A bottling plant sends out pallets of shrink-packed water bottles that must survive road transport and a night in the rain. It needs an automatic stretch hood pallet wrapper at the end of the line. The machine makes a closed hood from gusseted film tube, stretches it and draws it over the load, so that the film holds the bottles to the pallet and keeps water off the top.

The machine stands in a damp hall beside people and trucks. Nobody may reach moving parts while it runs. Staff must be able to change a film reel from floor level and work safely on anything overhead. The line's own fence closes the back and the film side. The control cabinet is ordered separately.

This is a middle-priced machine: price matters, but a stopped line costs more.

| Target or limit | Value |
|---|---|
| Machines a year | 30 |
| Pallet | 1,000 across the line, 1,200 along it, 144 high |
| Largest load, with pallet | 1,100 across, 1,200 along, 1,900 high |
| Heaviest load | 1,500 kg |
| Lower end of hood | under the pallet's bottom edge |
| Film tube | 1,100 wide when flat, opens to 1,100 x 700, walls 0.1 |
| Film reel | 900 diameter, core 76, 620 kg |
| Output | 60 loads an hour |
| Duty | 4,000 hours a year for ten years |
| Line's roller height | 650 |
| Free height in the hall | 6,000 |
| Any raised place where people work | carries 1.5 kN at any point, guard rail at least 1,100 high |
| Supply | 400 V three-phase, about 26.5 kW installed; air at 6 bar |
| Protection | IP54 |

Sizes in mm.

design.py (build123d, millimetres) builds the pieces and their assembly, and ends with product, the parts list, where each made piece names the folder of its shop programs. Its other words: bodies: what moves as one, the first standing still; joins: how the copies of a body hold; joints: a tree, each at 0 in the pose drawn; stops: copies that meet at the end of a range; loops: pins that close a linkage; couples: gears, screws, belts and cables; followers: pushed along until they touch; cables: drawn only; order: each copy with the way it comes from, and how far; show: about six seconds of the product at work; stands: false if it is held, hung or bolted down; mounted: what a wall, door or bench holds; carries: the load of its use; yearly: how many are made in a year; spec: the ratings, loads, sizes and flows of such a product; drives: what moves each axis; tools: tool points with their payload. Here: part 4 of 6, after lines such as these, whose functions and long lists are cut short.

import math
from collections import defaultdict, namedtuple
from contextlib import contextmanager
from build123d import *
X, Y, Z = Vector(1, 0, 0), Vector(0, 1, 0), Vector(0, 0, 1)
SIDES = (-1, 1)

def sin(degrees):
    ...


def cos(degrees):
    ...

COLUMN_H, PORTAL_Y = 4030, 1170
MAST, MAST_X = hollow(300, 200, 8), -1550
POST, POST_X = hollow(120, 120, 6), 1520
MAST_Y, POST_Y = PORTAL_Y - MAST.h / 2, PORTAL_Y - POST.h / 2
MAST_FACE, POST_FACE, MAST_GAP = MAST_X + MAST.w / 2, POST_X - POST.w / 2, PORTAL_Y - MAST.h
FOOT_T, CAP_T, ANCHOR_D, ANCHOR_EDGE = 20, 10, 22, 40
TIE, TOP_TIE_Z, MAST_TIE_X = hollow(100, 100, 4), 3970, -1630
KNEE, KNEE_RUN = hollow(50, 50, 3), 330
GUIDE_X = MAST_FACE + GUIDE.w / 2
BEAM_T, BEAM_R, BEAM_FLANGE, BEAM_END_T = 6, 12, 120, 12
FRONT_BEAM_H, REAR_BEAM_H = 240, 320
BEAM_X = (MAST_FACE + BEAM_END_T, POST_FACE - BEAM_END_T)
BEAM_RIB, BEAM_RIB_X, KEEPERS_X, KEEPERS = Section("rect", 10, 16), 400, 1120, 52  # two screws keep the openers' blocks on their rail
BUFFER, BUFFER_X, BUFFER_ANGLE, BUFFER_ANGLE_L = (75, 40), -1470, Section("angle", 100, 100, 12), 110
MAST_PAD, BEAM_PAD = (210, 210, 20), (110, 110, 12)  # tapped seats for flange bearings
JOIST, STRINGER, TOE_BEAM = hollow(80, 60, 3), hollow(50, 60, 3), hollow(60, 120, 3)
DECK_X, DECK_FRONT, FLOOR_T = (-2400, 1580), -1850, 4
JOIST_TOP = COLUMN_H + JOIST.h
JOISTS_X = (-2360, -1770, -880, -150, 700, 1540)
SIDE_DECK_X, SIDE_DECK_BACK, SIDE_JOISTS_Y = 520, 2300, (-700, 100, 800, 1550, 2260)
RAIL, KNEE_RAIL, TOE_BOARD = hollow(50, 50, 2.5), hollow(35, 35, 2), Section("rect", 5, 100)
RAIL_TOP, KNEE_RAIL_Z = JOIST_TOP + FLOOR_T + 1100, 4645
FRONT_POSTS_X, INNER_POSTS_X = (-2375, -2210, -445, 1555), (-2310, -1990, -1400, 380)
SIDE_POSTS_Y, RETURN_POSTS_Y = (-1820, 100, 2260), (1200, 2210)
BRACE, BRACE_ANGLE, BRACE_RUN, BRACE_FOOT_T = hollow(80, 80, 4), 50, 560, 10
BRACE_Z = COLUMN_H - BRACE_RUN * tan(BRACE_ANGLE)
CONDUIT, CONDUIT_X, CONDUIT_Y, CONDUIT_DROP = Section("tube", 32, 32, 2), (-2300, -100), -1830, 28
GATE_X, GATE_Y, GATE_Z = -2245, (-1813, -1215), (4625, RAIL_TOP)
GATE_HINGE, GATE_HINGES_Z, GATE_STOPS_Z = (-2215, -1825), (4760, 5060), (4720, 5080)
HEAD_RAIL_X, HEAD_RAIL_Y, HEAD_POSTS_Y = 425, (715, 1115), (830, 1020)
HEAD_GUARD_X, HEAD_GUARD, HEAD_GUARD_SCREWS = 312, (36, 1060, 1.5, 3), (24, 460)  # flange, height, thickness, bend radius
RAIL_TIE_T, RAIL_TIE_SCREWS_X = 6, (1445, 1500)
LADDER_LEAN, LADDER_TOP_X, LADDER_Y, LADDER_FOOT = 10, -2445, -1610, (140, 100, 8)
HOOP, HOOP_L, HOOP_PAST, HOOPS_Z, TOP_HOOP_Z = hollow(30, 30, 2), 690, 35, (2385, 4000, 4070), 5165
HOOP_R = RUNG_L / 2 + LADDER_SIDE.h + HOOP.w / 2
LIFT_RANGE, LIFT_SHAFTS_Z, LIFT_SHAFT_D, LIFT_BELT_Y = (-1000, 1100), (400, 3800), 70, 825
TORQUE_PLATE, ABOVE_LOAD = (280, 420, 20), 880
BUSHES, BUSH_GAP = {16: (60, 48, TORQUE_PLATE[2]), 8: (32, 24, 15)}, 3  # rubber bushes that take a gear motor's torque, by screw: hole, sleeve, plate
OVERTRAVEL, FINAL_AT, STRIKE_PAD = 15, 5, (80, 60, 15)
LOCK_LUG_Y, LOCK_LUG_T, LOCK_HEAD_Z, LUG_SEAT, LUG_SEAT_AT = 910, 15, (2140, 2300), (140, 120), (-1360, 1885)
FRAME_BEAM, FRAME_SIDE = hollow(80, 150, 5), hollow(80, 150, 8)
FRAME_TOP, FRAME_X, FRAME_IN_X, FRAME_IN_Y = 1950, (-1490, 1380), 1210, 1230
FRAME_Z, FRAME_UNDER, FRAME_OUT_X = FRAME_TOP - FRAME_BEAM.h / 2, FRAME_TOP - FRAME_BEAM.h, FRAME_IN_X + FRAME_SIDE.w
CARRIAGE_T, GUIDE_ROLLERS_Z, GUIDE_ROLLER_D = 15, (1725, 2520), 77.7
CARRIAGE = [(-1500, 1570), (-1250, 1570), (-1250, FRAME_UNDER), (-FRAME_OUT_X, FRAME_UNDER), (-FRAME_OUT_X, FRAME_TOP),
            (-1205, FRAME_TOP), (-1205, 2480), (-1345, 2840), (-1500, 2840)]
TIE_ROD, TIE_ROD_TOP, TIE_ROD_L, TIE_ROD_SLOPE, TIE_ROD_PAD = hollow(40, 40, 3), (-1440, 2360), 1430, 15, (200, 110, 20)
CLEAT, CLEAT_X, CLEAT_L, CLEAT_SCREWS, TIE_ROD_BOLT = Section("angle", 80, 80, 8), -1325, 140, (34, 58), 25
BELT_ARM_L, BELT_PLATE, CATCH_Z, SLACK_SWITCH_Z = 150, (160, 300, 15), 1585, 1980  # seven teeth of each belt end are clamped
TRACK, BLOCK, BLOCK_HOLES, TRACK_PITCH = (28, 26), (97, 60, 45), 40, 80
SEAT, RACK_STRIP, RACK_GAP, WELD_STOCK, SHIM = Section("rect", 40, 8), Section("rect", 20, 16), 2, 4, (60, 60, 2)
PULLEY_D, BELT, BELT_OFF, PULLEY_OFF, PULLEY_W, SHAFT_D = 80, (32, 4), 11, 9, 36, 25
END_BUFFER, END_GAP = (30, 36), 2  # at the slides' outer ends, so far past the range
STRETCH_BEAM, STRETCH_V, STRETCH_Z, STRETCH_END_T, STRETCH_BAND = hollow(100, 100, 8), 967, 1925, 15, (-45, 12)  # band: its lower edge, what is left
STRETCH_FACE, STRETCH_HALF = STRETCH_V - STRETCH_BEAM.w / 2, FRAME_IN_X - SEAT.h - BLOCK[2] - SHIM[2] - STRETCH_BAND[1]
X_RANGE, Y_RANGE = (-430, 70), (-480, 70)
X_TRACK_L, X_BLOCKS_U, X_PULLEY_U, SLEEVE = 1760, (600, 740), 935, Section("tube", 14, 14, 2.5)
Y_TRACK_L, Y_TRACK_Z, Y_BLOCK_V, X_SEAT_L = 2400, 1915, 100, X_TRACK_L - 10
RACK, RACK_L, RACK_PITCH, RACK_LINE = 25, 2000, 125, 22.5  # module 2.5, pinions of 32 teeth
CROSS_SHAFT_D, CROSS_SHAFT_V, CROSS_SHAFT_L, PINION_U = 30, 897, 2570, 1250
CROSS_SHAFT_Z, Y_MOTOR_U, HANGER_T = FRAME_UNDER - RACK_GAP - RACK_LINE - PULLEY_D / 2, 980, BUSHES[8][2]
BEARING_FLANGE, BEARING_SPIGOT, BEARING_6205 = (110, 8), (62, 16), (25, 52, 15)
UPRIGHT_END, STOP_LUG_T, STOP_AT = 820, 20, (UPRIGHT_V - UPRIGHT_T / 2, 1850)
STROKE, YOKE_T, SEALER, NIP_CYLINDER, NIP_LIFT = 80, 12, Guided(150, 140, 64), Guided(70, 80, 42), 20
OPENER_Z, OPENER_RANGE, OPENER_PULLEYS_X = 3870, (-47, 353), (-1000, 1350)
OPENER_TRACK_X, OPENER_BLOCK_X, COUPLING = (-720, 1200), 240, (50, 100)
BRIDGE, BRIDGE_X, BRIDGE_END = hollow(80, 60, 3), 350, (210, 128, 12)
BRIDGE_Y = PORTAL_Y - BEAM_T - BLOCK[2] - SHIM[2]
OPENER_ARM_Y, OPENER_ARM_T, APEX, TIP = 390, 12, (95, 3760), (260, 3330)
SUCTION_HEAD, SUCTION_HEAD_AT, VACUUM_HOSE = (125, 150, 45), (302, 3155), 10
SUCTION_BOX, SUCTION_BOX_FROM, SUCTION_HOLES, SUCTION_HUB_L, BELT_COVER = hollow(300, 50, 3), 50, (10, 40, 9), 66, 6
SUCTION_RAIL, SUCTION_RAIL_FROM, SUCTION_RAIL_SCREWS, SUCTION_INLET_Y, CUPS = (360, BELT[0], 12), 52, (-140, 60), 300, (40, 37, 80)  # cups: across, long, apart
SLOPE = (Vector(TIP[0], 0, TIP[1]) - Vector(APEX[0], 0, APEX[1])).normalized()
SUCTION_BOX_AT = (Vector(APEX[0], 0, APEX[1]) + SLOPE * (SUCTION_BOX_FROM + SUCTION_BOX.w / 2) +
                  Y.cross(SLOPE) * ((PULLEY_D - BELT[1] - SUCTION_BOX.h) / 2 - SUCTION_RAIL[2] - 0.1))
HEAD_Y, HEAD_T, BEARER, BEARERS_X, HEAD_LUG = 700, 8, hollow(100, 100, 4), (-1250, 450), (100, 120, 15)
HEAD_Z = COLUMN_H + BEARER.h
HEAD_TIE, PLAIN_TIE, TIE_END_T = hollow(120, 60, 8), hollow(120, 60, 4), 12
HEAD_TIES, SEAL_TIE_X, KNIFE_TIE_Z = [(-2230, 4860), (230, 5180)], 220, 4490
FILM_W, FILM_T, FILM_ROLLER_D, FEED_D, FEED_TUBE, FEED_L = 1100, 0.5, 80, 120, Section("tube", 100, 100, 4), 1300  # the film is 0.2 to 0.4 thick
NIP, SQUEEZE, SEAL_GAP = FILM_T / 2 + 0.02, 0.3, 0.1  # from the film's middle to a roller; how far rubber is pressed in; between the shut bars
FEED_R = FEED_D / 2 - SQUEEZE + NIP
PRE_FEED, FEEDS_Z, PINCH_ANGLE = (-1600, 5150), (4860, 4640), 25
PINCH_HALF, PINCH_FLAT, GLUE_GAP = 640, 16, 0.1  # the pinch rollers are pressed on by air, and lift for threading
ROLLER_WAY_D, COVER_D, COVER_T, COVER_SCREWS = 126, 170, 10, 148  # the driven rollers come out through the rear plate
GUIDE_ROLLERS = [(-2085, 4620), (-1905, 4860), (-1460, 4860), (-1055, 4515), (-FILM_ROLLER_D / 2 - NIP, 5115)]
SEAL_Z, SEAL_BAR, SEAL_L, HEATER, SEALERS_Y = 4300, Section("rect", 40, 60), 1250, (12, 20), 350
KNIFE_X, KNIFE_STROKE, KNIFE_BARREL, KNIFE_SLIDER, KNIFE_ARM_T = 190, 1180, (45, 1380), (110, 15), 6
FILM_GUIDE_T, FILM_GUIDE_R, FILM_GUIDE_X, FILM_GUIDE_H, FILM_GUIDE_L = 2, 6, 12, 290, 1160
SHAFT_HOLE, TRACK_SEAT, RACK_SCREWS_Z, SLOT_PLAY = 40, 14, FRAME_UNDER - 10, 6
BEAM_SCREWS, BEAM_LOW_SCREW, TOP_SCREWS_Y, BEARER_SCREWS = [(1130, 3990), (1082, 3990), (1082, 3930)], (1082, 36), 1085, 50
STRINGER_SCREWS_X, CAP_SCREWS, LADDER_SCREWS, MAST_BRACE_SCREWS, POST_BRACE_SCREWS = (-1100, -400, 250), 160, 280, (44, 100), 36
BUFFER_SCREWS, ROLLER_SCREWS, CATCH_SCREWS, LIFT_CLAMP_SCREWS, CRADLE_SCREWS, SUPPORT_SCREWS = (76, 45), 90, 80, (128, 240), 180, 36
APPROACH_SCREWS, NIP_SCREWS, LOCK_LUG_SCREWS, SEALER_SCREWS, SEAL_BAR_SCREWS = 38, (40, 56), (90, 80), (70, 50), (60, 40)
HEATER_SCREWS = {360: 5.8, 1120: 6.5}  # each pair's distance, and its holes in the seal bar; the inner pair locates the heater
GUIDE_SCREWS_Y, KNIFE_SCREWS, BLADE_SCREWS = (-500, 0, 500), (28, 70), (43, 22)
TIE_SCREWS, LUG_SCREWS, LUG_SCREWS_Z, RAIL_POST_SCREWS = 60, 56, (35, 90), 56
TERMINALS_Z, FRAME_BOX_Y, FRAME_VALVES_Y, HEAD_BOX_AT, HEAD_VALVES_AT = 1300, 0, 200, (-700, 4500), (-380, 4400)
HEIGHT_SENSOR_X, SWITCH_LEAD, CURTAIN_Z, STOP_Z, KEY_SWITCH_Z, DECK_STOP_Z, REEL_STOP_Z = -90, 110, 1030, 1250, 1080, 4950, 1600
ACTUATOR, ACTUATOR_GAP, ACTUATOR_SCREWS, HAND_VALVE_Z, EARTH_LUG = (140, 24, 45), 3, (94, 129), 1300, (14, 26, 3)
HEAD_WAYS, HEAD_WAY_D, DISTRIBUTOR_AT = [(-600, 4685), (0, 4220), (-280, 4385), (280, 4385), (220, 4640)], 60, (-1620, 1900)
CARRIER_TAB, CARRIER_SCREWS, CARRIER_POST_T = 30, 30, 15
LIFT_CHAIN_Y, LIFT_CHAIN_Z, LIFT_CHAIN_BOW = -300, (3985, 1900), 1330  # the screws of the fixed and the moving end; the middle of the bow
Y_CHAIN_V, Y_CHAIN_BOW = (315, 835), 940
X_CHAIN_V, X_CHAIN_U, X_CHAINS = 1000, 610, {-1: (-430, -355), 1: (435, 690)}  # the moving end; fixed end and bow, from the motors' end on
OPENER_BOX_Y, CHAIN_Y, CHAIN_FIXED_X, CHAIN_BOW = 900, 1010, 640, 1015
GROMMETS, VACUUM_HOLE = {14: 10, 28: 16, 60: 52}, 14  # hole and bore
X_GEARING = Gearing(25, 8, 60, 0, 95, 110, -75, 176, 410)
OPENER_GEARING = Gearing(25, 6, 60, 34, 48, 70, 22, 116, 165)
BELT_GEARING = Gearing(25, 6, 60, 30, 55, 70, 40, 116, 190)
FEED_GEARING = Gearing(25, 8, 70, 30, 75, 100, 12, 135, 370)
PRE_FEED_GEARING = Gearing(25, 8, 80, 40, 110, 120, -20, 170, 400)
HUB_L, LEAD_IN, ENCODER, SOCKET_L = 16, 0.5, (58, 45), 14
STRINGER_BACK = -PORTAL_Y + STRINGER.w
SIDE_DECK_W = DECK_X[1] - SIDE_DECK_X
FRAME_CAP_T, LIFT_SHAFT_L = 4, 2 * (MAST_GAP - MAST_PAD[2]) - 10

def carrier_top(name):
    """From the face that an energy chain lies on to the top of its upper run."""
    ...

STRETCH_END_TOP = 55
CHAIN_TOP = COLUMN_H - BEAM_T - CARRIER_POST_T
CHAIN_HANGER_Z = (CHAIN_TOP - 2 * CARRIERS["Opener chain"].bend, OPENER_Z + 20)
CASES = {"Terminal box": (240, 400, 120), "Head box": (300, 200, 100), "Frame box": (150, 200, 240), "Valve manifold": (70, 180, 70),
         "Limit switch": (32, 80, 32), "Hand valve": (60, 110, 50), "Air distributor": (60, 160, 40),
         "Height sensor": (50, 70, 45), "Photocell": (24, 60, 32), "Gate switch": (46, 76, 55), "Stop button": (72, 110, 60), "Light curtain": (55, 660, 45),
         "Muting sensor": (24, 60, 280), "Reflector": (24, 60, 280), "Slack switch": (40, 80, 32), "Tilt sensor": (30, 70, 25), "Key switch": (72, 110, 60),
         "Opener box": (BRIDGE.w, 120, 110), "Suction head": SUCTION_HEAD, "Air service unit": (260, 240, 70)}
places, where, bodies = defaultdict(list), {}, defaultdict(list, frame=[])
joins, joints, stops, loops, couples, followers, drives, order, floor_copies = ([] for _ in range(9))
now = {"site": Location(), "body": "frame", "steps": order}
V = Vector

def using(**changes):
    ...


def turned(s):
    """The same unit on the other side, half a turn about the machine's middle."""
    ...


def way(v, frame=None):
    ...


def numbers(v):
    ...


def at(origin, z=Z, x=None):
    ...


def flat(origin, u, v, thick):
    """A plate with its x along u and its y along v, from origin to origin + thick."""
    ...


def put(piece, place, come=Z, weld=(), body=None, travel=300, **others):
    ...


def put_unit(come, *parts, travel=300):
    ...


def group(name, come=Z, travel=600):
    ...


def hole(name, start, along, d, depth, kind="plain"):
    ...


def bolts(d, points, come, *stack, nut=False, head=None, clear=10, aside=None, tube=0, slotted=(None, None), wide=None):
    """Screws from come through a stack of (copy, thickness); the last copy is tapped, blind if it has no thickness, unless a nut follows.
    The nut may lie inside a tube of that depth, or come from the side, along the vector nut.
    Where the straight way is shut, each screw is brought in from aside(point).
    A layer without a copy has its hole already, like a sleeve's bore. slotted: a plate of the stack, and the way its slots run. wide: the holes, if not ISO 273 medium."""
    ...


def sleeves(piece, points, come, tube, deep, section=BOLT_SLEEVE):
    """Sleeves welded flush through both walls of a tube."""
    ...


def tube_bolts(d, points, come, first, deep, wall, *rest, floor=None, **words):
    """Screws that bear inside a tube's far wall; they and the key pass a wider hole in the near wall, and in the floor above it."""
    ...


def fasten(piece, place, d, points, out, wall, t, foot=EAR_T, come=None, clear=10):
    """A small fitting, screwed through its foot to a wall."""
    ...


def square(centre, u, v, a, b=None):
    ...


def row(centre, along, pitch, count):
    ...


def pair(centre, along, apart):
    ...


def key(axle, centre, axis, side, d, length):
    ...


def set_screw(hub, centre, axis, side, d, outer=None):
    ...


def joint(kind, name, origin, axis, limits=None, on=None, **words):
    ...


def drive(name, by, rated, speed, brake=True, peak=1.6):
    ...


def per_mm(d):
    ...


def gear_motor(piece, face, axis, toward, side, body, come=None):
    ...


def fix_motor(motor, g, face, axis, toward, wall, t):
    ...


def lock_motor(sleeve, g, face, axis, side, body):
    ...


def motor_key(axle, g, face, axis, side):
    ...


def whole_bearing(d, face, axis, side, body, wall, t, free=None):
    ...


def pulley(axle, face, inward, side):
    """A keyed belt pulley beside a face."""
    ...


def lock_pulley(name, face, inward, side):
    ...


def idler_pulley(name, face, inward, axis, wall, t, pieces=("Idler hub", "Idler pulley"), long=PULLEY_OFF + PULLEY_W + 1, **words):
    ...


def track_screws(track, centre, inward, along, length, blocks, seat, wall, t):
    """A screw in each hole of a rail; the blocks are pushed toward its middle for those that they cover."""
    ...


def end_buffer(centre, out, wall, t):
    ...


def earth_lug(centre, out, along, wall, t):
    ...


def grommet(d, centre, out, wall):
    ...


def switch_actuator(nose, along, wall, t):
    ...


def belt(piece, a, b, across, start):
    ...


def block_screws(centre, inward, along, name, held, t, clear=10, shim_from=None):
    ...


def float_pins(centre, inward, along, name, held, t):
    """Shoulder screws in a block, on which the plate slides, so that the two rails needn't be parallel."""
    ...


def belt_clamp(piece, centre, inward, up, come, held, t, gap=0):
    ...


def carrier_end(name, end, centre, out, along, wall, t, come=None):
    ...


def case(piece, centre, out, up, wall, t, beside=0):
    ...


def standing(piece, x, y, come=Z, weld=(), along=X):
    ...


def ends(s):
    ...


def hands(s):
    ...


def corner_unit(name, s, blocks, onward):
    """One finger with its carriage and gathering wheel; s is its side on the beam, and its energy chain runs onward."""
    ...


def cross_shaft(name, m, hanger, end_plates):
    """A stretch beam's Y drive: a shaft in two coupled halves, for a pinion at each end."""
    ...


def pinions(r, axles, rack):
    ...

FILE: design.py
def stretch_beam(r, y_blocks):
    """The rear beam; the front one is the same, turned. Both have their motors at the masts' end, m."""
    name, middle, m = f"stretch y {ends(r)}", V(0, STRETCH_V, STRETCH_Z), -r
    joint("slide", name, middle, Y, Y_RANGE, after={"lift": ABOVE_LOAD})
    with using(body=name):
        with group(name):
            beam = put("Stretch beam", at(middle - X * (m * STRETCH_HALF), X * m))
            end_plates = {s: put(piece, at(middle + X * (s * STRETCH_HALF), X * s, Y * s), X * s, beam)
                          for s, piece in zip(SIDES, ("Mirrored stretch end", "Stretch end"))}
            strip = put("X seat", at((X_SEAT_L / 2, STRETCH_FACE - SEAT.h / 2, STRETCH_Z), -X, -Z), -Y, beam)
            post = put("Y chain post", flat((m * STRETCH_HALF, Y_CHAIN_V[1] - CARRIER_POST_T / 2, STRETCH_Z + STRETCH_END_TOP), X * m, Z, Y * CARRIER_POST_T),
                       Z, end_plates[m])
            carrier_end("Y chain", "moving", (m * PINION_U, Y_CHAIN_V[1], FRAME_TOP + carrier_top("Y chain")), -Z, Y, post, None)
            hanger = put("Motor hanger", flat(middle + X * (m * (Y_MOTOR_U - BUSH_GAP)) - Z * (STRETCH_BEAM.h / 2), Y, Z, -X * (m * HANGER_T)), -Z, beam)
            sleeves("Spacer sleeve", square(V(m * X_PULLEY_U, STRETCH_FACE, STRETCH_Z), X, Z, X_GEARING.square), -Y, beam, STRETCH_BEAM.w, SLEEVE)
            for s in SIDES:
                seat = V(s * (UPRIGHT_END + X_RANGE[1] + END_GAP + END_BUFFER[1]), *STOP_AT)
                end_buffer(seat, -X * s, put("Stop lug", flat(seat, Y, Z, X * (s * STOP_LUG_T)), -Z, beam), STOP_LUG_T)
        now["steps"][-1] = {"put": ["@" + name], "path": [numbers(way(-Y * 330)), [0, 0, 600]]}
        for s in SIDES:
            for k in SIDES:
                block_screws((s * (FRAME_IN_X - SEAT.h), STRETCH_V + k * Y_BLOCK_V, Y_TRACK_Z), -X * s, Y, y_blocks[s * r, r, k], end_plates[s], STRETCH_BAND[1],
                             shim_from=Y * k)

        inner, slides = V(0, STRETCH_FACE, STRETCH_Z), {s: f"stretch x {ends(r)} {hands(s * r)}" for s in SIDES}
        line = inner - Y * SEAT.h
        track, *blocks = put_unit(-Y, ("X track", at(line, -Y, X)),
                                  *[("X block", at(line + X * (s * along), -Y, X), slides[s]) for s in SIDES for along in X_BLOCKS_U])
        track_screws(track, line, -Y, X, X_TRACK_L, blocks, strip, beam, STRETCH_BEAM.wall)
        for fixed, _ in X_CHAINS.values():
            carrier_end("X chain", "fixed", (-m * fixed, X_CHAIN_V, STRETCH_Z + STRETCH_BEAM.h / 2), Z, -X * m, beam, STRETCH_BEAM.wall)
        clamps = {}
        for s, runners in zip(SIDES, (blocks[:2], blocks[2:])):
            joint("slide", slides[s], inner + X * (s * X_BLOCKS_U[0]), X * s, X_RANGE, after={"lift": ABOVE_LOAD})
            with using(body=slides[s]):
                clamps[s] = corner_unit(f"{ends(r)} {hands(s * r)}", s, runners, -X * m)
        g, seat = X_GEARING, inner + X * (m * X_PULLEY_U)
        face, wheel = seat + Y * STRETCH_BEAM.w, joint("hinge", f"stretch x {ends(r)} pulley", seat, Y)
        hole(beam, seat, Y, BEARING_SPIGOT[0] + 1, STRETCH_BEAM.wall)
        hole(beam, face, -Y, SHAFT_HOLE, STRETCH_BEAM.wall)
        motor = gear_motor("Stretch X motor", face, Y, Z, X, wheel, Z)
        with group(wheel, -Y, 400):
            top = seat - Y * BEARING_FLANGE[1]
            flange = put("Bearing flange", at(top, Y, X))
            rings = put_unit(-Y, ("Ball bearing outer", at(top, Y)), ("Ball bearing inner", at(top, Y), wheel))
            with using(body=wheel):
                axle = put("Pulley shaft", at(seat - Y * (PULLEY_OFF + PULLEY_W + HUB_L), Y, X), -Y, press=rings[1])
                motor_key(axle, g, face, Y, X)
            joins.append([rings[0], flange, "press"])
        bolts(g.screw, square(top, X, Z, g.square), -Y, (flange, BEARING_FLANGE[1]), (None, STRETCH_BEAM.w), (motor[0], None), head="Sunk screw")
        lock_motor(motor[1], g, face, Y, -Z, wheel)
        with using(body=wheel):
            driver = put("Stretch sprocket", pulley(axle, seat, -Y, X), -Y, travel=100)
            lock_pulley(driver, seat, -Y, X)
        rim = idler_pulley(f"stretch x {ends(r)} idler", inner - X * (m * X_PULLEY_U), -Y, Y, beam, STRETCH_BEAM.wall,
                           ("Sprocket hub", "Idler sprocket"), tube=STRETCH_BEAM.w)
        loop = belt("Stretch chain", seat, inner - X * (m * X_PULLEY_U), -Y, BELT_OFF)
        axles = cross_shaft(name, m, hanger, end_plates)
    belt_pair(wheel, driver, loop, slides, clamps)
    couples.append({"follows": f"stretch x {ends(r)} idler", "drive": wheel, "between": [rim, driver], "belt": loop})
    drive(slides[1], motor, 5000, 250)  # 200 N m on an 80 mm sprocket, for both carriages
    return axles


def belt_pair(wheel, driver, loop, slides, clamps):
    """Two carriages on the upper and the lower run of one belt or chain."""
    couples.append({"follows": wheel, "drive": slides[1], "ratio": per_mm(PULLEY_D), "between": [driver, clamps[1]], "belt": loop})
    couples.append({"follows": slides[-1], "drive": wheel, "ratio": 1 / per_mm(PULLEY_D), "between": [clamps[-1], driver], "belt": loop})


def lift_frame():
    spread = {"stretch y front": Y_RANGE[1], "stretch y rear": Y_RANGE[1], "stretch x rear right": X_RANGE[1], "stretch x front left": X_RANGE[1]}
    joint("slide", "lift", (GUIDE_X, 0, FRAME_Z), Z, [end + s * OVERTRAVEL for s, end in zip(SIDES, LIFT_RANGE)], after=spread)
    with using(body="lift"), group("lift frame", Z, 3000):
        beam = lambda s, come, weld=(): put("Frame beam", at((FRAME_X[0] + FRAME_CAP_T, s * (FRAME_IN_Y + FRAME_BEAM.w / 2), FRAME_Z), X), come, weld)
        beams = {-1: beam(-1, Z)}
        sides = {s: put(f"{hands(s).title()} frame side", at((s * (FRAME_IN_X + FRAME_SIDE.w / 2), -FRAME_IN_Y, FRAME_Z), Y), Y, beams[-1]) for s in SIDES}
        beams[1] = beam(1, Y, list(sides.values()))
        plates, belt_plates, strips, rack_seats, lug_seats, slope = {}, {}, {}, {}, {}, V(cos(TIE_ROD_SLOPE), 0, -sin(TIE_ROD_SLOPE))
        for s in SIDES:
            for k, x in zip(SIDES, FRAME_X):
                put("Frame cap", flat((x, s * (FRAME_IN_Y + FRAME_BEAM.w / 2), FRAME_Z), Y, Z, -X * (k * FRAME_CAP_T)), X * k, beams[s])
            plates[s] = put("Carriage plate", flat((GUIDE_X, s * FRAME_IN_Y, FRAME_Z), X, Z, -Y * (s * CARRIAGE_T)), -X, [beams[s], sides[-1]])
            top, rod_y = V(TIE_ROD_TOP[0], 0, TIE_ROD_TOP[1]), FRAME_IN_Y + TIE_ROD_PAD[2]
            pad = put("Tie rod pad", flat(top + X * (TIE_ROD_PAD[0] / 2 - 15) + Y * (s * FRAME_IN_Y), X, Z, Y * (s * TIE_ROD_PAD[2])), Y * s, plates[s])
            rod = put("Tie rod", at(top + Y * (s * (rod_y + TIE_ROD.w / 2)), slope, Y), Y * s, pad)
            eye = top + slope * (TIE_ROD_L - TIE_ROD_BOLT) + Y * (s * (rod_y + TIE_ROD.w))
            sleeves("Tie rod sleeve", [eye], Y * s, rod, TIE_ROD.w)
            lug = put("Tie rod lug", flat(((top + slope * TIE_ROD_L).X, s * (rod_y + TIE_ROD.w), FRAME_TOP), X, Z, Y * (s * 10)), Y * s, [rod, beams[s]])
            bolts(10, [eye + Y * (s * 10)], Y * s, (lug, 10), (None, TIE_ROD.w), nut=True)
            heel = V(CLEAT_X, s * FRAME_IN_Y, FRAME_TOP)
            cleat = put("Carriage cleat", at(heel - X * (s * CLEAT_L / 2), X * s, Y * s), Y * s, beams[s])
            bolts(10, row(heel + V(0, s * CLEAT.wall, CLEAT_SCREWS[1]), X, CLEAT_SCREWS[0], 4), Y * s, (cleat, CLEAT.wall), (plates[s], CARRIAGE_T))
            arm = put("Belt arm", at((-FRAME_OUT_X, s * LIFT_BELT_Y, FRAME_Z), -X), -X, sides[-1])
            belt_plates[s] = put("Belt plate", at((-FRAME_OUT_X - BELT_ARM_L, s * LIFT_BELT_Y, FRAME_Z), -X), -X, arm)
            for k, z in zip(SIDES, (CARRIAGE[0][1], CARRIAGE[-1][1])):
                put("Strike pad", at((BUFFER_X, s * (FRAME_IN_Y - CARRIAGE_T / 2), z), Z * k), Z * k, plates[s])
            lug_seats[s] = put("Lug seat", flat((LUG_SEAT_AT[0], s * LOCK_LUG_Y, LUG_SEAT_AT[1]), X, Z, -Y * (s * LOCK_LUG_T)), Z, sides[-1])
            strips[s] = put("Y seat", at((s * (FRAME_IN_X - SEAT.h / 2), s * Y_TRACK_L / 2, Y_TRACK_Z), -Y * s, Z), -X * s, sides[s])
            rack_seats[s] = put("Rack seat", at((s * (PINION_U + (RACK + RACK_STRIP.h) / 2), s * RACK_L / 2, FRAME_UNDER - RACK_STRIP.w / 2), -Y * s, Z), -Z,
                                sides[s])
        clamps, y_blocks, axles, racks = {}, {}, {}, {}
        for s in SIDES:
            for z in GUIDE_ROLLERS_Z:
                roller = put("Guide roller", at((GUIDE_X, s * (FRAME_IN_Y - CARRIAGE_T), z), -Y * s, X), -X)
                bolts(12, square((GUIDE_X, s * FRAME_IN_Y, z), X, Z, ROLLER_SCREWS), Y * s, (plates[s], CARRIAGE_T), (roller, None))
            catch = put("Fall catch", at((GUIDE_X, s * (FRAME_IN_Y - CARRIAGE_T), CATCH_Z), -Y * s, X), -Y * s)
            bolts(12, pair((GUIDE_X + 20, s * FRAME_IN_Y, CATCH_Z + 35), X, CATCH_SCREWS), Y * s, (plates[s], CARRIAGE_T), (catch, None))
            face, deep = V(-FRAME_OUT_X - BELT_ARM_L - BELT_PLATE[2], s * LIFT_BELT_Y, FRAME_Z), 30
            clamps[s] = put("Lift clamp", at(face, -X), -X)
            bolts(12, square(face - X * deep, Y, Z, *LIFT_CLAMP_SCREWS), -X, (clamps[s], deep), (belt_plates[s], BELT_PLATE[2]))
            case("Slack switch", (face.X + BELT_PLATE[2], face.Y, SLACK_SWITCH_Z), X, Y, belt_plates[s], BELT_PLATE[2])
            carrier_end("Y chain", "fixed", (-PINION_U, s * Y_CHAIN_V[0], FRAME_TOP), Z, Y * s, sides[-1], FRAME_SIDE.wall)
            line, spots = V(s * (FRAME_IN_X - SEAT.h), 0, Y_TRACK_Z), [(s, r, k) for r in SIDES for k in SIDES]
            track, *blocks = put_unit(-X * s, ("Y track", at(line, -X * s, Y)),
                                      *[("Y block", at(line + Y * (r * (STRETCH_V + k * Y_BLOCK_V)), -X * s, Y), f"stretch y {ends(r)}") for _, r, k in spots])
            y_blocks.update(zip(spots, blocks))
            track_screws(track, line, -X * s, Y, Y_TRACK_L, blocks, strips[s], sides[s], FRAME_SIDE.wall)
            for k in SIDES:
                end_buffer((k * (STRETCH_HALF + STRETCH_END_T / 2), s * FRAME_IN_Y, Y_TRACK_Z), -Y * s, beams[s], FRAME_BEAM.wall)
        for r in SIDES:
            with using(site=turned(r)):
                axles[r] = stretch_beam(r, y_blocks)
        for s in SIDES:
            racks[s] = put("Rack", at((s * PINION_U, 0, FRAME_UNDER - RACK_GAP), -Z, Y * s), -Y, travel=RACK_L + 400)
            now["steps"][-1] = {"put": [racks[s]], "path": [[-s * 20, 0, 0], [0, -RACK_L - 400, 0]]}
            bolts(8, row((s * (PINION_U + RACK / 2 + RACK_STRIP.h), 0, RACK_SCREWS_Z), Y, RACK_PITCH, RACK_L // RACK_PITCH), X * s,
                  (rack_seats[s], RACK_STRIP.h), (racks[s], None))  # the play of these screws sets the mesh
        for r in SIDES:
            pinions(r, axles[r], racks[r])
        earth_lug((-FRAME_OUT_X, FRAME_BOX_Y - 130, FRAME_Z), -X, Z, sides[-1], FRAME_SIDE.wall)
        carrier_end("Lift chain", "moving", (-FRAME_OUT_X, LIFT_CHAIN_Y, LIFT_CHAIN_Z[1]), -X, -Z, sides[-1], FRAME_SIDE.wall)
        case("Frame box", (-PINION_U, FRAME_BOX_Y, FRAME_TOP), Z, Y, sides[-1], FRAME_SIDE.wall)
        case("Valve manifold", (-FRAME_OUT_X, FRAME_VALVES_Y, FRAME_Z), -X, Y, sides[-1], FRAME_SIDE.wall)
    return clamps, lug_seats


def post_frame():
    with group("post frame", X):
        posts, caps = {-1: put("Front post", at((POST_X, -POST_Y, FOOT_T)))}, {}
        ties = [put("Post tie", at((POST_X, POST.h - PORTAL_Y, z), Y), Y, posts[-1]) for z in (FOOT_T + TIE.h / 2, TOP_TIE_Z)]
        posts[1] = put("Rear post", at((POST_X, POST_Y, FOOT_T)), Y, ties)
        for s in SIDES:
            standing("Post foot", POST_X, s * POST_Y, X, posts[s])
            caps[s] = put("Post cap", at((POST_X, s * POST_Y, COLUMN_H - CAP_T), Z, X), Z, posts[s])
            put("Knee", at((POST_X, s * (PORTAL_Y - POST.h), TOP_TIE_Z - TIE.h / 2 - KNEE_RUN), V(0, -s, 1).normalized(), V(0, s, 1).normalized()), X,
                [posts[s], ties[1]])
    return posts, caps


def portal_beam(s, masts, posts):
    """A cross beam with the openers' rail, between mast and post."""
    end, high, inward = ends(s).title(), REAR_BEAM_H if s > 0 else FRONT_BEAM_H, -Y * s
    middle, web = V(0, s * (PORTAL_Y - BEAM_FLANGE / 2), COLUMN_H - high / 2), V(0, s * (PORTAL_Y - BEAM_T), OPENER_Z)
    with group(ends(s) + " beam", Y * s):
        beam = put(end + " beam", at((BEAM_X[s > 0], s * PORTAL_Y, COLUMN_H), -X * s, -Z))
        plates = [put(f"{end} {column} end", flat(middle + X * x, Y, Z, X * (k * BEAM_END_T)), X * k, beam)
                  for k, x, column in zip(SIDES, BEAM_X, ("mast", "post"))]
        pad = put("Beam pad", at((OPENER_PULLEYS_X[0], PORTAL_Y, OPENER_Z), Y), Y, beam) if s > 0 else None
        if s < 0:
            put("Beam rib", at((BEAM_RIB_X, -PORTAL_Y - BEAM_RIB.h / 2, COLUMN_H - high + BEAM_R + BEAM_T)), -Y, beam)
        bolts(8, pair((KEEPERS_X, s * PORTAL_Y, OPENER_Z), Z, KEEPERS), Y * s, (beam, BEAM_T), nut=True, head="Bolt")
        screws = V(s * CHAIN_FIXED_X, s * CHAIN_Y, CHAIN_TOP)
        carrier_end("Opener chain", "fixed", screws, -Z, X * s, put("Chain bracket", at(screws, Z, X * s), inward, beam), CARRIER_POST_T)
        track, *blocks = put_unit(inward, ("Opener track", at(web + X * (sum(OPENER_TRACK_X) / 2), inward, X)),
                                  *[("Opener block", at(web + X * (k * OPENER_BLOCK_X), inward, X), f"opener {hands(k)}") for k in SIDES])
        end_buffer(web + X * (OPENER_TRACK_X[0] - END_BUFFER[0] / 2 - END_GAP), inward, beam, BEAM_T)
        xs = range(OPENER_TRACK_X[0] + TRACK_PITCH // 2, OPENER_TRACK_X[1], TRACK_PITCH)
        bolts(8, [(x, s * PORTAL_Y, OPENER_Z) for x in xs], Y * s, (beam, BEAM_T), (track, None), head="Bolt")
        rim = idler_pulley(f"opener {ends(s)} idler", web + X * OPENER_PULLEYS_X[1], inward, Y, beam, BEAM_T)
        hole(beam, web + X * OPENER_PULLEYS_X[0], Y * s, SHAFT_HOLE, BEAM_T)
    rows = [V(0, s * y, z) for y, z in (*BEAM_SCREWS, (BEAM_LOW_SCREW[0], COLUMN_H - high + BEAM_LOW_SCREW[1]))]
    bolts(10, [p + X * BEAM_X[0] for p in rows], X, (plates[0], BEAM_END_T), (masts[s], MAST.wall), clear=100, aside=lambda p: inward * 400)
    tube_bolts(12, [p + X * (POST_FACE + POST.w) for p in rows], X, posts[s], POST.w, POST.wall, (plates[1], BEAM_END_T))
    return beam, dict(zip(SIDES, blocks)), rim, pad


def opener(s):
    """The right opener; the left one is the same, turned."""
    name, g = f"opener {hands(s)}", BELT_GEARING
    apex, tip = V(APEX[0], 0, APEX[1]), V(TIP[0], 0, TIP[1])
    joint("slide", name, (BRIDGE_X, 0, OPENER_Z), X, OPENER_RANGE)
    with using(body=name), group(name, way(Y), 1000):
        bridge = put("Bridge", at((BRIDGE_X, BRIDGE_END[2] - BRIDGE_Y, OPENER_Z), Y))
        plates = {k: put("Floating end" if k == s else "Bridge end",
                         flat(((BRIDGE_X + OPENER_BLOCK_X) / 2, k * BRIDGE_Y, OPENER_Z), X, Z, -Y * (k * BRIDGE_END[2])), Y * k, bridge) for k in SIDES}
        hanger = put("Chain hanger", at((BRIDGE_X + BRIDGE.w / 2, CHAIN_Y, sum(CHAIN_HANGER_Z) / 2), X), X, bridge)
        arms = {k: put(piece, flat(tip + Y * (k * OPENER_ARM_Y), X, Z, Y * (k * OPENER_ARM_T)), -Z, bridge)
                for k, piece in zip(SIDES, ("Opener drive arm", "Opener bearing arm"))}
        box = put("Suction box", at(SUCTION_BOX_AT - Y * OPENER_ARM_Y, Y, SLOPE), -X, list(arms.values()))
        belts, face, pulleys = joint("hinge", name + " belts", tip, -Y), tip - Y * (OPENER_ARM_Y + OPENER_ARM_T), {}
        with group(belts, -X), using(body=belts):
            axle = put("Tip shaft", at(face - Y * (g.stand + g.wide + HUB_L), Y, X))
            for k in SIDES:
                pulleys[k] = put("Pulley", pulley(axle, tip + Y * (k * OPENER_ARM_Y), -Y * k, X), Y * k)
                lock_pulley(pulleys[k], tip + Y * (k * OPENER_ARM_Y), -Y * k, X)
            motor_key(axle, g, face, -Y, X)
        motor = gear_motor("Belt motor", face, -Y, X, X, belts)
        fix_motor(motor[0], g, face, -Y, X, arms[-1], OPENER_ARM_T)
        lock_motor(motor[1], g, face, -Y, -Z, belts)
        whole_bearing(SHAFT_D, tip + Y * (OPENER_ARM_Y + OPENER_ARM_T), Y, X, belts, arms[1], OPENER_ARM_T)
        drive(belts, motor, 13, 573, False)
        clamps = {}
        for k in SIDES:
            inner, idler = Y * (k * OPENER_ARM_Y), f"{name} {ends(k * s)} idler"
            rim = idler_pulley(idler, apex + inner, -Y * k, -Y, arms[k], OPENER_ARM_T, ("Suction hub", "Suction pulley"), SUCTION_HUB_L,
                               slotted=(arms[k], SLOPE))
            under, along = Y.cross(SLOPE), SUCTION_RAIL_FROM + SUCTION_RAIL[0] / 2 - SUCTION_BOX_FROM - SUCTION_BOX.w / 2
            middle = SUCTION_BOX_AT + under * (SUCTION_BOX.h / 2) + SLOPE * along + Y * (k * (OPENER_ARM_Y - BELT_OFF - BELT[0] / 2))
            hole(box, middle, -under, SUCTION_HOLES[0], SUCTION_BOX.wall)
            fasten("Suction rail", at(middle, under, SLOPE), 5, [middle + SLOPE * x for x in SUCTION_RAIL_SCREWS], under, box, SUCTION_BOX.wall)
            couples.append({"follows": idler, "drive": belts, "between": [rim, pulleys[k]],
                            "belt": belt("Suction belt", apex + inner, tip + inner, -Y * k, BELT_OFF)})
            inlet = SUCTION_BOX_AT - under * (SUCTION_BOX.h / 2) + Y * (k * SUCTION_INLET_Y)
            hole(box, inlet, under, VACUUM_HOLE, SUCTION_BOX.wall)
            grommet(VACUUM_HOLE, inlet, -under, box)
            case("Suction head", (SUCTION_HEAD_AT[0], k * (OPENER_ARM_Y + OPENER_ARM_T), SUCTION_HEAD_AT[1]), Y * k, Z * k, arms[k], OPENER_ARM_T)
            clamps[k * s] = belt_clamp("Belt clamp", (OPENER_BLOCK_X, k * (PORTAL_Y - BEAM_T), OPENER_Z), -Y * k, Z * s, Y * k, plates[k], BRIDGE_END[2], SHIM[2])
        carrier_end("Opener chain", "moving", (BRIDGE_X + (BRIDGE.w + CARRIER_POST_T) / 2, CHAIN_Y, CHAIN_HANGER_Z[0]), -Z, X, hanger, None)
        case("Opener box", (BRIDGE_X, OPENER_BOX_Y, OPENER_Z - BRIDGE.h / 2), -Z, Y, bridge, BRIDGE.wall)
    return {k * s: plates[k] for k in SIDES}, clamps

def top_of_portal(masts, posts):
    beams, blocks, rims, plates, clamps, pulleys, g = {}, {}, {}, {}, {}, {}, OPENER_GEARING

    def screw_bridges(end):
        for s in SIDES:
            with using(body=f"opener {hands(s)}"):
                seat = ((s * OPENER_BLOCK_X, end * (PORTAL_Y - BEAM_T), OPENER_Z), -Y * end, X, blocks[end][s], plates[s][end], BRIDGE_END[2])
                if end > 0:
                    float_pins(*seat)
                else:
                    block_screws(*seat, clear=150, shim_from=-X * s)

    beams[-1], blocks[-1], rims[-1], _ = portal_beam(-1, masts, posts)
    for s in SIDES:
        with using(site=turned(s)):
            plates[s], clamps[s] = opener(s)
    screw_bridges(-1)
    line = V(OPENER_PULLEYS_X[0], 0, OPENER_Z)
    name, face = joint("hinge", "opener shaft", line, Y), line - Y * PORTAL_Y
    with group(name, Y), using(body=name):
        coupling, axles = put(f"Shaft coupling {SHAFT_D}", at(line, Y, X)), {}
        for s in SIDES:
            middle = line + Y * (s * COUPLING[1] / 4)
            with group(f"{ends(s)} {name}", Y * s, 100):
                axles[s] = put(f"{ends(s).title()} opener shaft", at(line + Y * s, Y * s, X))
                key(axles[s], middle, Y, X, SHAFT_D, 32)
            set_screw(coupling, middle, Y, Z, SHAFT_D, COUPLING[0])
            pulleys[s] = put("Pulley", pulley(axles[s], line + Y * (s * (PORTAL_Y - BEAM_T)), -Y * s, X), Y * s)
            lock_pulley(pulleys[s], line + Y * (s * (PORTAL_Y - BEAM_T)), -Y * s, X)
        motor_key(axles[-1], g, face, -Y, X)
    beams[1], blocks[1], rims[1], pad = portal_beam(1, masts, posts)
    screw_bridges(1)
    motor = gear_motor("Opener motor", face, -Y, Z, X, name)
    fix_motor(motor[0], g, face, -Y, Z, beams[-1], BEAM_T)
    lock_motor(motor[1], g, face, -Y, -Z, name)
    whole_bearing(SHAFT_D, line + Y * (PORTAL_Y + BEAM_PAD[2]), Y, X, name, pad, BEAM_PAD[2])
    for s in SIDES:
        web = V(0, s * (PORTAL_Y - BEAM_T), OPENER_Z)
        loop = belt("Opener belt", web + X * OPENER_PULLEYS_X[0], web + X * OPENER_PULLEYS_X[1], -Y * s, BELT_OFF)
        couples.append({"follows": f"opener {ends(s)} idler", "drive": name, "between": [rims[s], pulleys[s]], "belt": loop})
    belt_pair(name, pulleys[1], loop, {s: f"opener {hands(s)}" for s in SIDES}, {s: clamps[s][1] for s in SIDES})
    drive("opener right", motor, 330, 400, False)  # 13 N m on 80 mm pulleys, for both openers
    return beams


def film_roller(x, z, come):
    name = joint("hinge", f"film roller {len(places['Film roller']) + 1}", (x, 0, z), Y)
    return put_unit(come, ("Film axle", at((x, 0, z), Y)), ("Film roller", at((x, 0, z), Y), name))[0]


def pinch_roller(name, centre, back):
    """A free roller on the yokes of two guided cylinders, which press it on its driven roller with 590 N and follow that one's run-out."""
    name, seat = joint("slide", name + " nip", centre, back, (0, NIP_LIFT)), centre + back * (PINCH_FLAT / 2)
    roller, cylinders = joint("hinge", name + " roller", centre, Y, on=name), {}
    with group(name, -Y):
        axle, _ = put_unit(Z, ("Pinch axle", at(centre, Y, back), name), ("Pinch roller", at(centre, Y, back), roller))
        for s in SIDES:
            front = seat + back * YOKE_T + Y * (s * (HEAD_Y - NIP_CYLINDER.high / 2))
            cylinders[s] = put_unit(back, ("Nip cylinder", at(front + back * NIP_LIFT, -back, Y.cross(back) * s)),
                                    ("Nip yoke", at(front, -back, Y.cross(back) * s), name))
            with using(body=name):
                bolts(8, [front - back * (YOKE_T + PINCH_FLAT)], -back, (axle, PINCH_FLAT), (cylinders[s][1], None))
    drive(name, cylinders[1], 590, 100, False, 1)  # two 25 mm bores at 6 bar
    screws = square(seat + back * (YOKE_T + NIP_LIFT + NIP_CYLINDER.length / 2), back, Y.cross(back), *NIP_SCREWS)
    return [(p.X, p.Z) for p in screws], cylinders[-1][0], cylinders[1][0]


def head_rail(s, bearer):
    y = min(s * v for v in HEAD_RAIL_Y)
    uprights = [put("Head rail post", at((HEAD_RAIL_X, s * v, HEAD_Z)), Z, bearer) for v in HEAD_POSTS_Y]
    put("Head top rail", at((HEAD_RAIL_X, y, RAIL_TOP - RAIL.h / 2), Y), Z, uprights)
    put("Head knee rail", at((HEAD_RAIL_X + (RAIL.w + KNEE_RAIL.w) / 2, y, KNEE_RAIL_Z), Y), X, uprights)
    put("Head toe board", at((HEAD_RAIL_X + (RAIL.w + TOE_BOARD.w) / 2, y, HEAD_Z + TOE_BOARD.h / 2), Y), X, uprights)
    return uprights[0]


def seal_bar(s, tie):
    """The right bar with its two cylinders and film guide; the left one is the same, turned."""
    face = SEAL_GAP / 2 + STROKE + HEATER[0]
    name, front = joint("slide", f"seal {hands(s)}", (face, 0, SEAL_Z), -X, (0, STROKE)), face + SEAL_BAR.w + YOKE_T + 2
    yokes = []
    for k in SIDES:
        cylinder = put_unit(Z, ("Seal cylinder", at((front, k * SEALERS_Y, SEAL_Z), -X, Y)), ("Seal yoke", at((front - 2, k * SEALERS_Y, SEAL_Z), -X, Y), name))
        bolts(8, square((SEAL_TIE_X, k * SEALERS_Y, SEAL_Z + SEALER.high / 2), X, Y, *SEALER_SCREWS), Z, (cylinder[0], SEALER.high), (tie, HEAD_TIE.wall))
        yokes.append(cylinder[1])
    drive(name, cylinder, 2300, 200, False, 1)  # two 50 mm bores at 6 bar
    with using(body=name):
        bar = put("Seal bar", at((face + SEAL_BAR.w / 2, -SEAL_L / 2, SEAL_Z), Y), -X)
        for k, yoke in zip(SIDES, yokes):
            bolts(6, square((face, k * SEALERS_Y, SEAL_Z), Y, Z, *SEAL_BAR_SCREWS), -X, (bar, SEAL_BAR.w), (yoke, YOKE_T))
        heater = put("Heater", at((face - HEATER[0], 0, SEAL_Z)), -X)
        for apart, wide in HEATER_SCREWS.items():
            bolts(5, pair((face + SEAL_BAR.w, 0, SEAL_Z), Y, apart), X, (bar, SEAL_BAR.w), (heater, None), wide=wide)
    under = SEAL_Z - SEALER.high / 2 - HEAD_TIE.h
    guide = put("Film guide", at((FILM_GUIDE_X, 0, under), Y, X), -Z)
    bolts(6, [(SEAL_TIE_X, y, under - FILM_GUIDE_T) for y in GUIDE_SCREWS_Y], -Z, (guide, FILM_GUIDE_T), (tie, HEAD_TIE.wall))


def knife(tie):
    top, parked = V(KNIFE_X, 0, KNIFE_TIE_Z - HEAD_TIE.h / 2), -Y * (KNIFE_STROKE / 2)
    joint("slide", "knife", top, Y, (0, KNIFE_STROKE))
    cylinder = put_unit(-Z, ("Knife cylinder", at(top, -Z)), ("Knife slider", at(top + parked, -Z), "knife"))
    caps = pair(top - Z * KNIFE_BARREL[0], Y, KNIFE_BARREL[1] - 36)
    for cap, slotted in zip(caps, (None, cylinder[0])):  # round holes locate the front end, and the rear one has slots
        bolts(5, pair(cap, X, KNIFE_SCREWS[0]), -Z, (cylinder[0], KNIFE_BARREL[0]), (tie, HEAD_TIE.wall), slotted=(slotted, Y))
    drive("knife", cylinder, 290, 1000, False, 1)  # 25 mm bore at 6 bar
    with using(body="knife"):
        under = parked + Z * (top.Z - KNIFE_BARREL[0] - KNIFE_SLIDER[1] - KNIFE_ARM_T)
        arm = put("Knife arm", at(under), -Z)
        bolts(5, square(under + X * KNIFE_X, X, Y, *KNIFE_SCREWS), -Z, (arm, KNIFE_ARM_T), (cylinder[1], None))
        blade = put("Blade", at(under - Z * 1.5), -Z)
        bolts(5, pair(under - Z * 1.5 + X * BLADE_SCREWS[0], X, BLADE_SCREWS[1]), -Z, (blade, 1.5), (arm, KNIFE_ARM_T))


def film_head(beams):
    fixings = []  # what the two plates are screwed to: size, points, copy at the front, copy at the rear, thread length
    side = lambda s, piece, come: put(piece, flat((0, s * HEAD_Y, HEAD_Z), X, Z, Y * (s * HEAD_T)), come)

    def screw(s, wall, d, spots, front, rear, t):
        bolts(d, [(x, s * (HEAD_Y + HEAD_T), z) for x, z in spots], Y * s, (wall, HEAD_T), (rear if s > 0 else front, t))

    def fix(*fixing):
        screw(1, rear_plate, *fixing)
        fixings.append(fixing)

    @contextmanager
    def head_tie(piece, x, z, site=Location()):
        with group(f"tie {len(places['Tie end']) // 2 + 1}", -Y), using(site=site):
            tube = put(piece, at((x, TIE_END_T - HEAD_Y, z), Y))
            plates = [put("Tie end", at((x, s * (HEAD_Y - TIE_END_T), z), Y * s), Y * s, tube) for s in SIDES]
            yield tube
        turn = round(way(X, site).X)
        fix(10, [(turn * x + k * TIE_SCREWS / 2, z) for k in SIDES], *plates[::turn], TIE_END_T)

    with group("film head", Z, 1500):
        rear_plate, bearers = side(1, "Rear head plate", Z), []
        for x in BEARERS_X:
            with group(f"bearer {len(bearers) + 1}", -Z, 1200):
                bearers.append(put("Head bearer", at((x, STRINGER_BACK + 2, COLUMN_H + BEARER.h / 2), Y)))
                lugs = [put("Head lug", flat((x, s * HEAD_Y, HEAD_Z + HEAD_LUG[1] / 2), X, Z, -Y * (s * HEAD_LUG[2])), Z, bearers[-1]) for s in SIDES]
                if x > 0:
                    rail_posts = [head_rail(s, bearers[-1]) for s in SIDES]
            fix(12, [(x + k * LUG_SCREWS / 2, HEAD_Z + z) for k in SIDES for z in LUG_SCREWS_Z], *lugs, HEAD_LUG[2])
        for x, z in HEAD_TIES:
            with head_tie("Head tie", x, z):
                pass
        for s in SIDES:
            with head_tie("Seal tie", SEAL_TIE_X, SEAL_Z - (SEALER.high + HEAD_TIE.h) / 2, turned(s)) as tie:
                seal_bar(s, tie)
        with head_tie("Knife tie", SEAL_TIE_X, KNIFE_TIE_Z) as tie:
            knife(tie)
        for x, z in GUIDE_ROLLERS:
            axle = film_roller(x, z, -Y)
            fix(10, [(x, z)], axle, axle, None)
        driven = [("pre-feed", "Pre feed", PRE_FEED_GEARING, V(PRE_FEED[0], 0, PRE_FEED[1]), 45),
                  *[(name, "Feed", FEED_GEARING, V(-FEED_R, 0, z), 33) for name, z in zip(("upper feed", "lower feed"), FEEDS_Z)]]
        for (name, _, _, centre, _), back in zip(driven, (V(cos(PINCH_ANGLE), 0, sin(PINCH_ANGLE)), X, X)):
            fix(8, *pinch_roller(name, centre + back * (FEED_R + NIP + FILM_ROLLER_D / 2), back), None)
        front_plate = side(-1, "Front head plate", -X)
        now["steps"][-1]["travel"] = 3000
        for fixing in fixings:
            screw(-1, front_plate, *fixing)
        middle, t = V(HEAD_GUARD_X, 0, RAIL_TOP - HEAD_GUARD[1] / 2), HEAD_GUARD[2]
        guard = put("Head guard", at(middle), Z, travel=1200)
        for s, wall in zip(SIDES, (front_plate, rear_plate)):
            bolts(6, row(middle + V(HEAD_GUARD_SCREWS[0], s * (HEAD_Y - t), 0), Z, HEAD_GUARD_SCREWS[1], 3), -Y * s, (guard, t), (wall, HEAD_T))
        outer = Y * (HEAD_Y + HEAD_T)
        for name, piece, g, centre, torque in driven:
            joint("hinge", name, centre, Y)
            with group(name, Y, 2000), using(body=name):
                axle = put(piece + " shaft", at(centre - outer - Y * (g.stand + g.wide + HUB_L), Y, X))
                discs = [put("Roller disc", at(centre + Y * (s * (FEED_L / 2 - 15)), Y * s), Y * s, axle) for s in SIDES]
                tube = put("Roller tube", at(centre - Y * (FEED_L / 2), Y), Y, discs, travel=FEED_L + 200)
                put("Roller cover", at(centre - Y * (FEED_L / 2), Y), Y, glue=tube, travel=FEED_L + 200)
                motor_key(axle, g, centre - outer, -Y, X)
            hole(rear_plate, centre + outer, -Y, ROLLER_WAY_D, HEAD_T)
            cover, face = put("Bearing cover", at(centre + outer, Y), Y), centre + outer + Y * COVER_T
            bolts(8, pair(face, X, COVER_SCREWS) + pair(face, Z, COVER_SCREWS), Y, (cover, COVER_T), (rear_plate, HEAD_T))
            whole_bearing(SHAFT_D, face, Y, -X, name, cover, COVER_T)
            hole(front_plate, centre - outer, Y, SHAFT_HOLE, HEAD_T)
            motor = gear_motor(piece + " motor", centre - outer, -Y, -X, X, name)
            fix_motor(motor[0], g, centre - outer, -Y, -X, front_plate, HEAD_T)
            lock_motor(motor[1], g, centre - outer, -Y, Z, name)
            drive(name, motor, torque, 764)
        case("Head box", (HEAD_BOX_AT[0], HEAD_Y + HEAD_T, HEAD_BOX_AT[1]), Y, Z, rear_plate, HEAD_T)
        for s, wall, (x, z) in ((-1, front_plate, HEAD_WAYS[0]), *[(1, rear_plate, p) for p in HEAD_WAYS]):
            grommet(HEAD_WAY_D, V(x, 0, z) + outer * s, Y * s, wall)
        earth_lug((HEAD_BOX_AT[0] - 320, HEAD_Y + HEAD_T, HEAD_BOX_AT[1]), Y, X, rear_plate, HEAD_T)
        case("Valve manifold", (HEAD_VALVES_AT[0], HEAD_Y + HEAD_T, HEAD_VALVES_AT[1]), Y, Z, rear_plate, HEAD_T)
    for x, bearer in zip(BEARERS_X, bearers):
        for s in SIDES:
            tube_bolts(10, pair((x, s * TOP_SCREWS_Y, HEAD_Z), X, BEARER_SCREWS), Z, bearer, BEARER.h, BEARER.wall, (beams[s], BEAM_T), nut=True)
    return rail_posts[1]


def brace(piece, x, foot_x, s, joist):
    start = V(x, s * (PORTAL_Y + BRACE_FOOT_T), BRACE_Z)
    strut = put("Brace", at(start, V(0, s * cos(BRACE_ANGLE), sin(BRACE_ANGLE)), V(0, -s * sin(BRACE_ANGLE), cos(BRACE_ANGLE))), -Z, joist)
    return put(piece, flat((foot_x, s * PORTAL_Y, BRACE_Z), X, Z, Y * (s * BRACE_FOOT_T)), -Y * s, strut)


def screw_post_brace(s, plate_copy, post):
    bolts(8, row((POST_X, s * (PORTAL_Y + BRACE_FOOT_T), BRACE_Z - 100), X, POST_BRACE_SCREWS, 3), Y * s, (plate_copy, BRACE_FOOT_T), (post, POST.wall),
          head="Bolt")


def walkway(masts, mast_caps, posts, beams):
    floor_z, line = JOIST_TOP + FLOOR_T, -PORTAL_Y + STRINGER.w / 2
    with group("walkway", Z, 1500):
        stringer = put("Deck stringer", at((DECK_X[0], line, COLUMN_H + STRINGER.h / 2), X))
        joists = [put(piece, at((x, DECK_FRONT, COLUMN_H + JOIST.h / 2), Y), -Y, stringer)
                  for x, piece in zip(JOISTS_X, ["Ladder joist", *["Joist"] * 4, "Corner joist"])]
        middles = [put("Joist", at(((a + b) / 2, DECK_FRONT, COLUMN_H + JOIST.h / 2), Y), -Y, stringer) for a, b in zip(JOISTS_X, JOISTS_X[1:])]
        toe_beam = put("Toe beam", at((DECK_X[0], DECK_FRONT + TOE_BEAM.w / 2, JOIST_TOP + TOE_BEAM.h / 2), X), Z, joists + middles)
        deck = put("Walkway floor", at((sum(DECK_X) / 2, (DECK_FRONT + TOE_BEAM.w - PORTAL_Y) / 2, JOIST_TOP)), Z, joists + middles)
        feet = [brace("Mast brace foot", JOISTS_X[1], JOISTS_X[1], -1, joists[1]), brace("Post brace foot", JOISTS_X[5], POST_X, -1, joists[5])]
        inner = [put("Inner post", at((x, line, JOIST_TOP)), Z, stringer) for x in INNER_POSTS_X]
        put("Inner top rail", at((INNER_POSTS_X[0] - RAIL.w / 2, line, RAIL_TOP - RAIL.h / 2), X), Z, inner)
        put("Inner knee rail", at((INNER_POSTS_X[0] - RAIL.w / 2, -PORTAL_Y - KNEE_RAIL.w / 2, KNEE_RAIL_Z), X), -Y, inner)
        put("Inner toe board", at((INNER_POSTS_X[0] - RAIL.w / 2, -PORTAL_Y - TOE_BOARD.w / 2, floor_z + TOE_BOARD.h / 2), X), -Y, inner)
        grab_y = LADDER_Y + HOOP_R - (HOOP.w + RAIL.w) / 2
        grab = put("Grab post", at((FRONT_POSTS_X[0], grab_y, floor_z)), Z, deck)
        front = DECK_FRONT - RAIL.w / 2
        uprights, tie_spots = [], [V(x, front, RAIL_TOP) for x in RAIL_TIE_SCREWS_X]
        for x in FRONT_POSTS_X:
            spots = pair((x, DECK_FRONT - RAIL.w, JOIST_TOP + TOE_BEAM.h / 2), Z, RAIL_POST_SCREWS)
            sleeves("Toe beam sleeve", [p + Y * RAIL.w for p in spots], -Y, toe_beam, TOE_BEAM.w)
            uprights.append(put("Front rail post", at((x, front, JOIST_TOP)), -Y, toe_beam))
            sleeves("Rail sleeve", spots, -Y, uprights[-1], RAIL.w)
            bolts(10, spots, -Y, (None, RAIL.w), (None, TOE_BEAM.w), nut=True)
        top_rail = put("Front top rail", at((DECK_X[0], front, RAIL_TOP - RAIL.h / 2), X), Z, uprights)
        sleeves("Rail sleeve", tie_spots, Z, top_rail, RAIL.h)
        put("Front knee rail", at((DECK_X[0], DECK_FRONT + KNEE_RAIL.w / 2, KNEE_RAIL_Z), X), Y, uprights, travel=100)
        strikes = [put("Gate stop", at((INNER_POSTS_X[0], -PORTAL_Y, z)), -Y, inner[0], travel=100) for z in GATE_STOPS_Z]
        with group("gate", X, 150), using(body="gate"):
            stile = lambda y, come, weld=(): put("Gate stile", at((GATE_X, y, GATE_Z[0])), come, weld)
            first = stile(GATE_Y[0] + KNEE_RAIL.w / 2, Z)
            bars = [put("Gate bar", at((GATE_X, GATE_Y[0] + KNEE_RAIL.w, z - s * KNEE_RAIL.h / 2), Y), Y, first) for s, z in zip(SIDES, GATE_Z)]
            free_stile = stile(GATE_Y[1] - KNEE_RAIL.w / 2, Y, bars)
            for z in GATE_HINGES_Z:
                pin, socket = put_unit(-Y, ("Hinge pin", at((*GATE_HINGE, z)), "frame"), ("Hinge socket", at((*GATE_HINGE, z))))
                joins.extend([[socket, first, "weld"], [pin, uprights[1], "weld"]])
    tube_bolts(10, [(x, line + 5, JOIST_TOP) for x in STRINGER_SCREWS_X], Z, stringer, STRINGER.h, STRINGER.wall, (beams[-1], BEAM_T), nut=(0, 200, 0))
    tube_bolts(10, pair((MAST_X, line, JOIST_TOP), X, CAP_SCREWS), Z, stringer, STRINGER.h, STRINGER.wall, (mast_caps[-1], CAP_T),
               aside=lambda p: V(0, 140, 1400))  # past the top rail
    bolts(10, square((JOISTS_X[1] + 125, -PORTAL_Y - BRACE_FOOT_T, BRACE_Z + 10), X, Z, *MAST_BRACE_SCREWS), -Y, (feet[0], BRACE_FOOT_T),
          (masts[-1], MAST.wall))
    screw_post_brace(-1, feet[1], posts[-1])
    joint("hinge", "gate", (*GATE_HINGE, GATE_HINGES_Z[0]), -Z, (0, 90), holds_by="hand")
    stops.append({"joint": "gate", "at": 0, "between": [free_stile, strikes[0]]})
    case("Stop button", (FRONT_POSTS_X[2], DECK_FRONT, DECK_STOP_Z), Y, Z, uprights[2], RAIL.wall)
    case("Gate switch", (GATE_HINGE[0], front, RAIL_TOP), Z, X, top_rail, RAIL.wall)
    with using(body="gate"):
        switch_actuator((GATE_X, front + CASES["Gate switch"][0] / 2 + ACTUATOR_GAP, GATE_Z[1]), Y, bars[1], KNEE_RAIL.wall)
    case("Height sensor", (HEIGHT_SENSOR_X, DECK_FRONT, JOIST_TOP + TOE_BEAM.h / 2), -Y, Z, toe_beam, TOE_BEAM.wall)
    clips = [fasten("Conduit clip", at((x, CONDUIT_Y, COLUMN_H), -Z), 5, [V(x, CONDUIT_Y, COLUMN_H)], -Z, joist, JOIST.wall, come=-Y, clear=50)
             for x, joist in zip(JOISTS_X[1:4], joists[1:4])]
    conduit = put("Conduit", at((CONDUIT_X[0], CONDUIT_Y, COLUMN_H - CONDUIT_DROP), X), -X, travel=CONDUIT_X[1] - CONDUIT_X[0] + 100, clamp=clips)
    for s, x in zip(SIDES, CONDUIT_X):
        grommet(CONDUIT.w - 2 * CONDUIT.wall, (x, CONDUIT_Y, COLUMN_H - CONDUIT_DROP), X * s, conduit)
    return joists, top_rail, grab, tie_spots


def side_deck(posts, post_caps, beams, corner_joist, tie_spots):
    floor_z, joist_z, top_z, right = JOIST_TOP + FLOOR_T, COLUMN_H + JOIST.h / 2, RAIL_TOP - RAIL.h / 2, DECK_X[1]
    inner_x, outer_x = SIDE_DECK_X + JOIST.w / 2, right - JOIST.w / 2
    with group("side deck", Z, 1500):
        inner = put("Inner side joist", at((inner_x, STRINGER_BACK, joist_z), Y))
        crosses = [put("Cross joist", at((SIDE_DECK_X + JOIST.w, y, joist_z), X), X, inner) for y in SIDE_JOISTS_Y]
        outer = put("Outer side joist", at((outer_x, STRINGER_BACK, joist_z), Y), X, crosses)
        deck = put("Side floor", at((SIDE_DECK_X + SIDE_DECK_W / 2, (SIDE_DECK_BACK - PORTAL_Y) / 2, JOIST_TOP)), Z, [inner, outer])
        brace_foot = brace("Post brace foot", outer_x, POST_X, 1, outer)
        x = right + RAIL.w / 2
        uprights = [put("Back rail post", at((x, y, COLUMN_H)), X, outer) for y in SIDE_POSTS_Y[1:]]
        top_rail = put("Side top rail", at((x, SIDE_POSTS_Y[0] - RAIL.w / 2, top_z), Y), Z, uprights)
        first = put("Side rail post", at((x, SIDE_POSTS_Y[0], COLUMN_H)), X, top_rail)
        tie = put("Rail tie", at((right, DECK_FRONT, RAIL_TOP)), Z, top_rail)
        put("Side knee rail", at((right - KNEE_RAIL.w / 2, SIDE_POSTS_Y[0] + 15, KNEE_RAIL_Z), Y), -X, [first, *uprights])
        put("Side toe board", at((right - TOE_BOARD.w / 2, -PORTAL_Y, floor_z + TOE_BOARD.h / 2), Y), -X, uprights)
        y = SIDE_DECK_BACK + RAIL.w / 2
        uprights = [put("Back rail post", at((x, y, COLUMN_H)), Y, joist) for x, joist in ((inner_x, inner), (outer_x, outer))]
        put("Back top rail", at((SIDE_DECK_X, y, top_z), X), Z, uprights)
        put("Back knee rail", at((SIDE_DECK_X, SIDE_DECK_BACK - KNEE_RAIL.w / 2, KNEE_RAIL_Z), X), Z, uprights)
        put("Back toe board", at((SIDE_DECK_X, SIDE_DECK_BACK - TOE_BOARD.w / 2, floor_z + TOE_BOARD.h / 2), X), Z, uprights)
        x, y = SIDE_DECK_X - RAIL.w / 2, RETURN_POSTS_Y[0] - RAIL.w / 2
        uprights = [put("Back rail post", at((x, v, COLUMN_H)), -X, inner) for v in RETURN_POSTS_Y]
        put("Back top rail", at((x, y, top_z), Y), Z, uprights)
        put("Back knee rail", at((SIDE_DECK_X + KNEE_RAIL.w / 2, y - 20, KNEE_RAIL_Z), Y), X, uprights)
        put("Back toe board", at((SIDE_DECK_X + TOE_BOARD.w / 2, y, floor_z + TOE_BOARD.h / 2), Y), X, uprights)
    for s in SIDES:
        tube_bolts(10, [(inner_x, s * TOP_SCREWS_Y, JOIST_TOP)], Z, inner, JOIST.h, JOIST.wall, (beams[s], BEAM_T), floor=deck, nut=True)
        tube_bolts(10, [(POST_X + 5, s * TOP_SCREWS_Y, JOIST_TOP)], Z, outer, JOIST.h, JOIST.wall, (post_caps[s], CAP_T), floor=deck)
    screw_post_brace(1, brace_foot, posts[1])
    tube_bolts(8, [(right + RAIL.w, SIDE_POSTS_Y[0], joist_z)], X, first, RAIL.w, RAIL.wall, (corner_joist, JOIST.wall), nut=True, tube=JOIST.w)
    bolts(10, [p + Z * RAIL_TIE_T for p in tie_spots], Z, (tie, RAIL_TIE_T), (None, RAIL.h), nut=True)
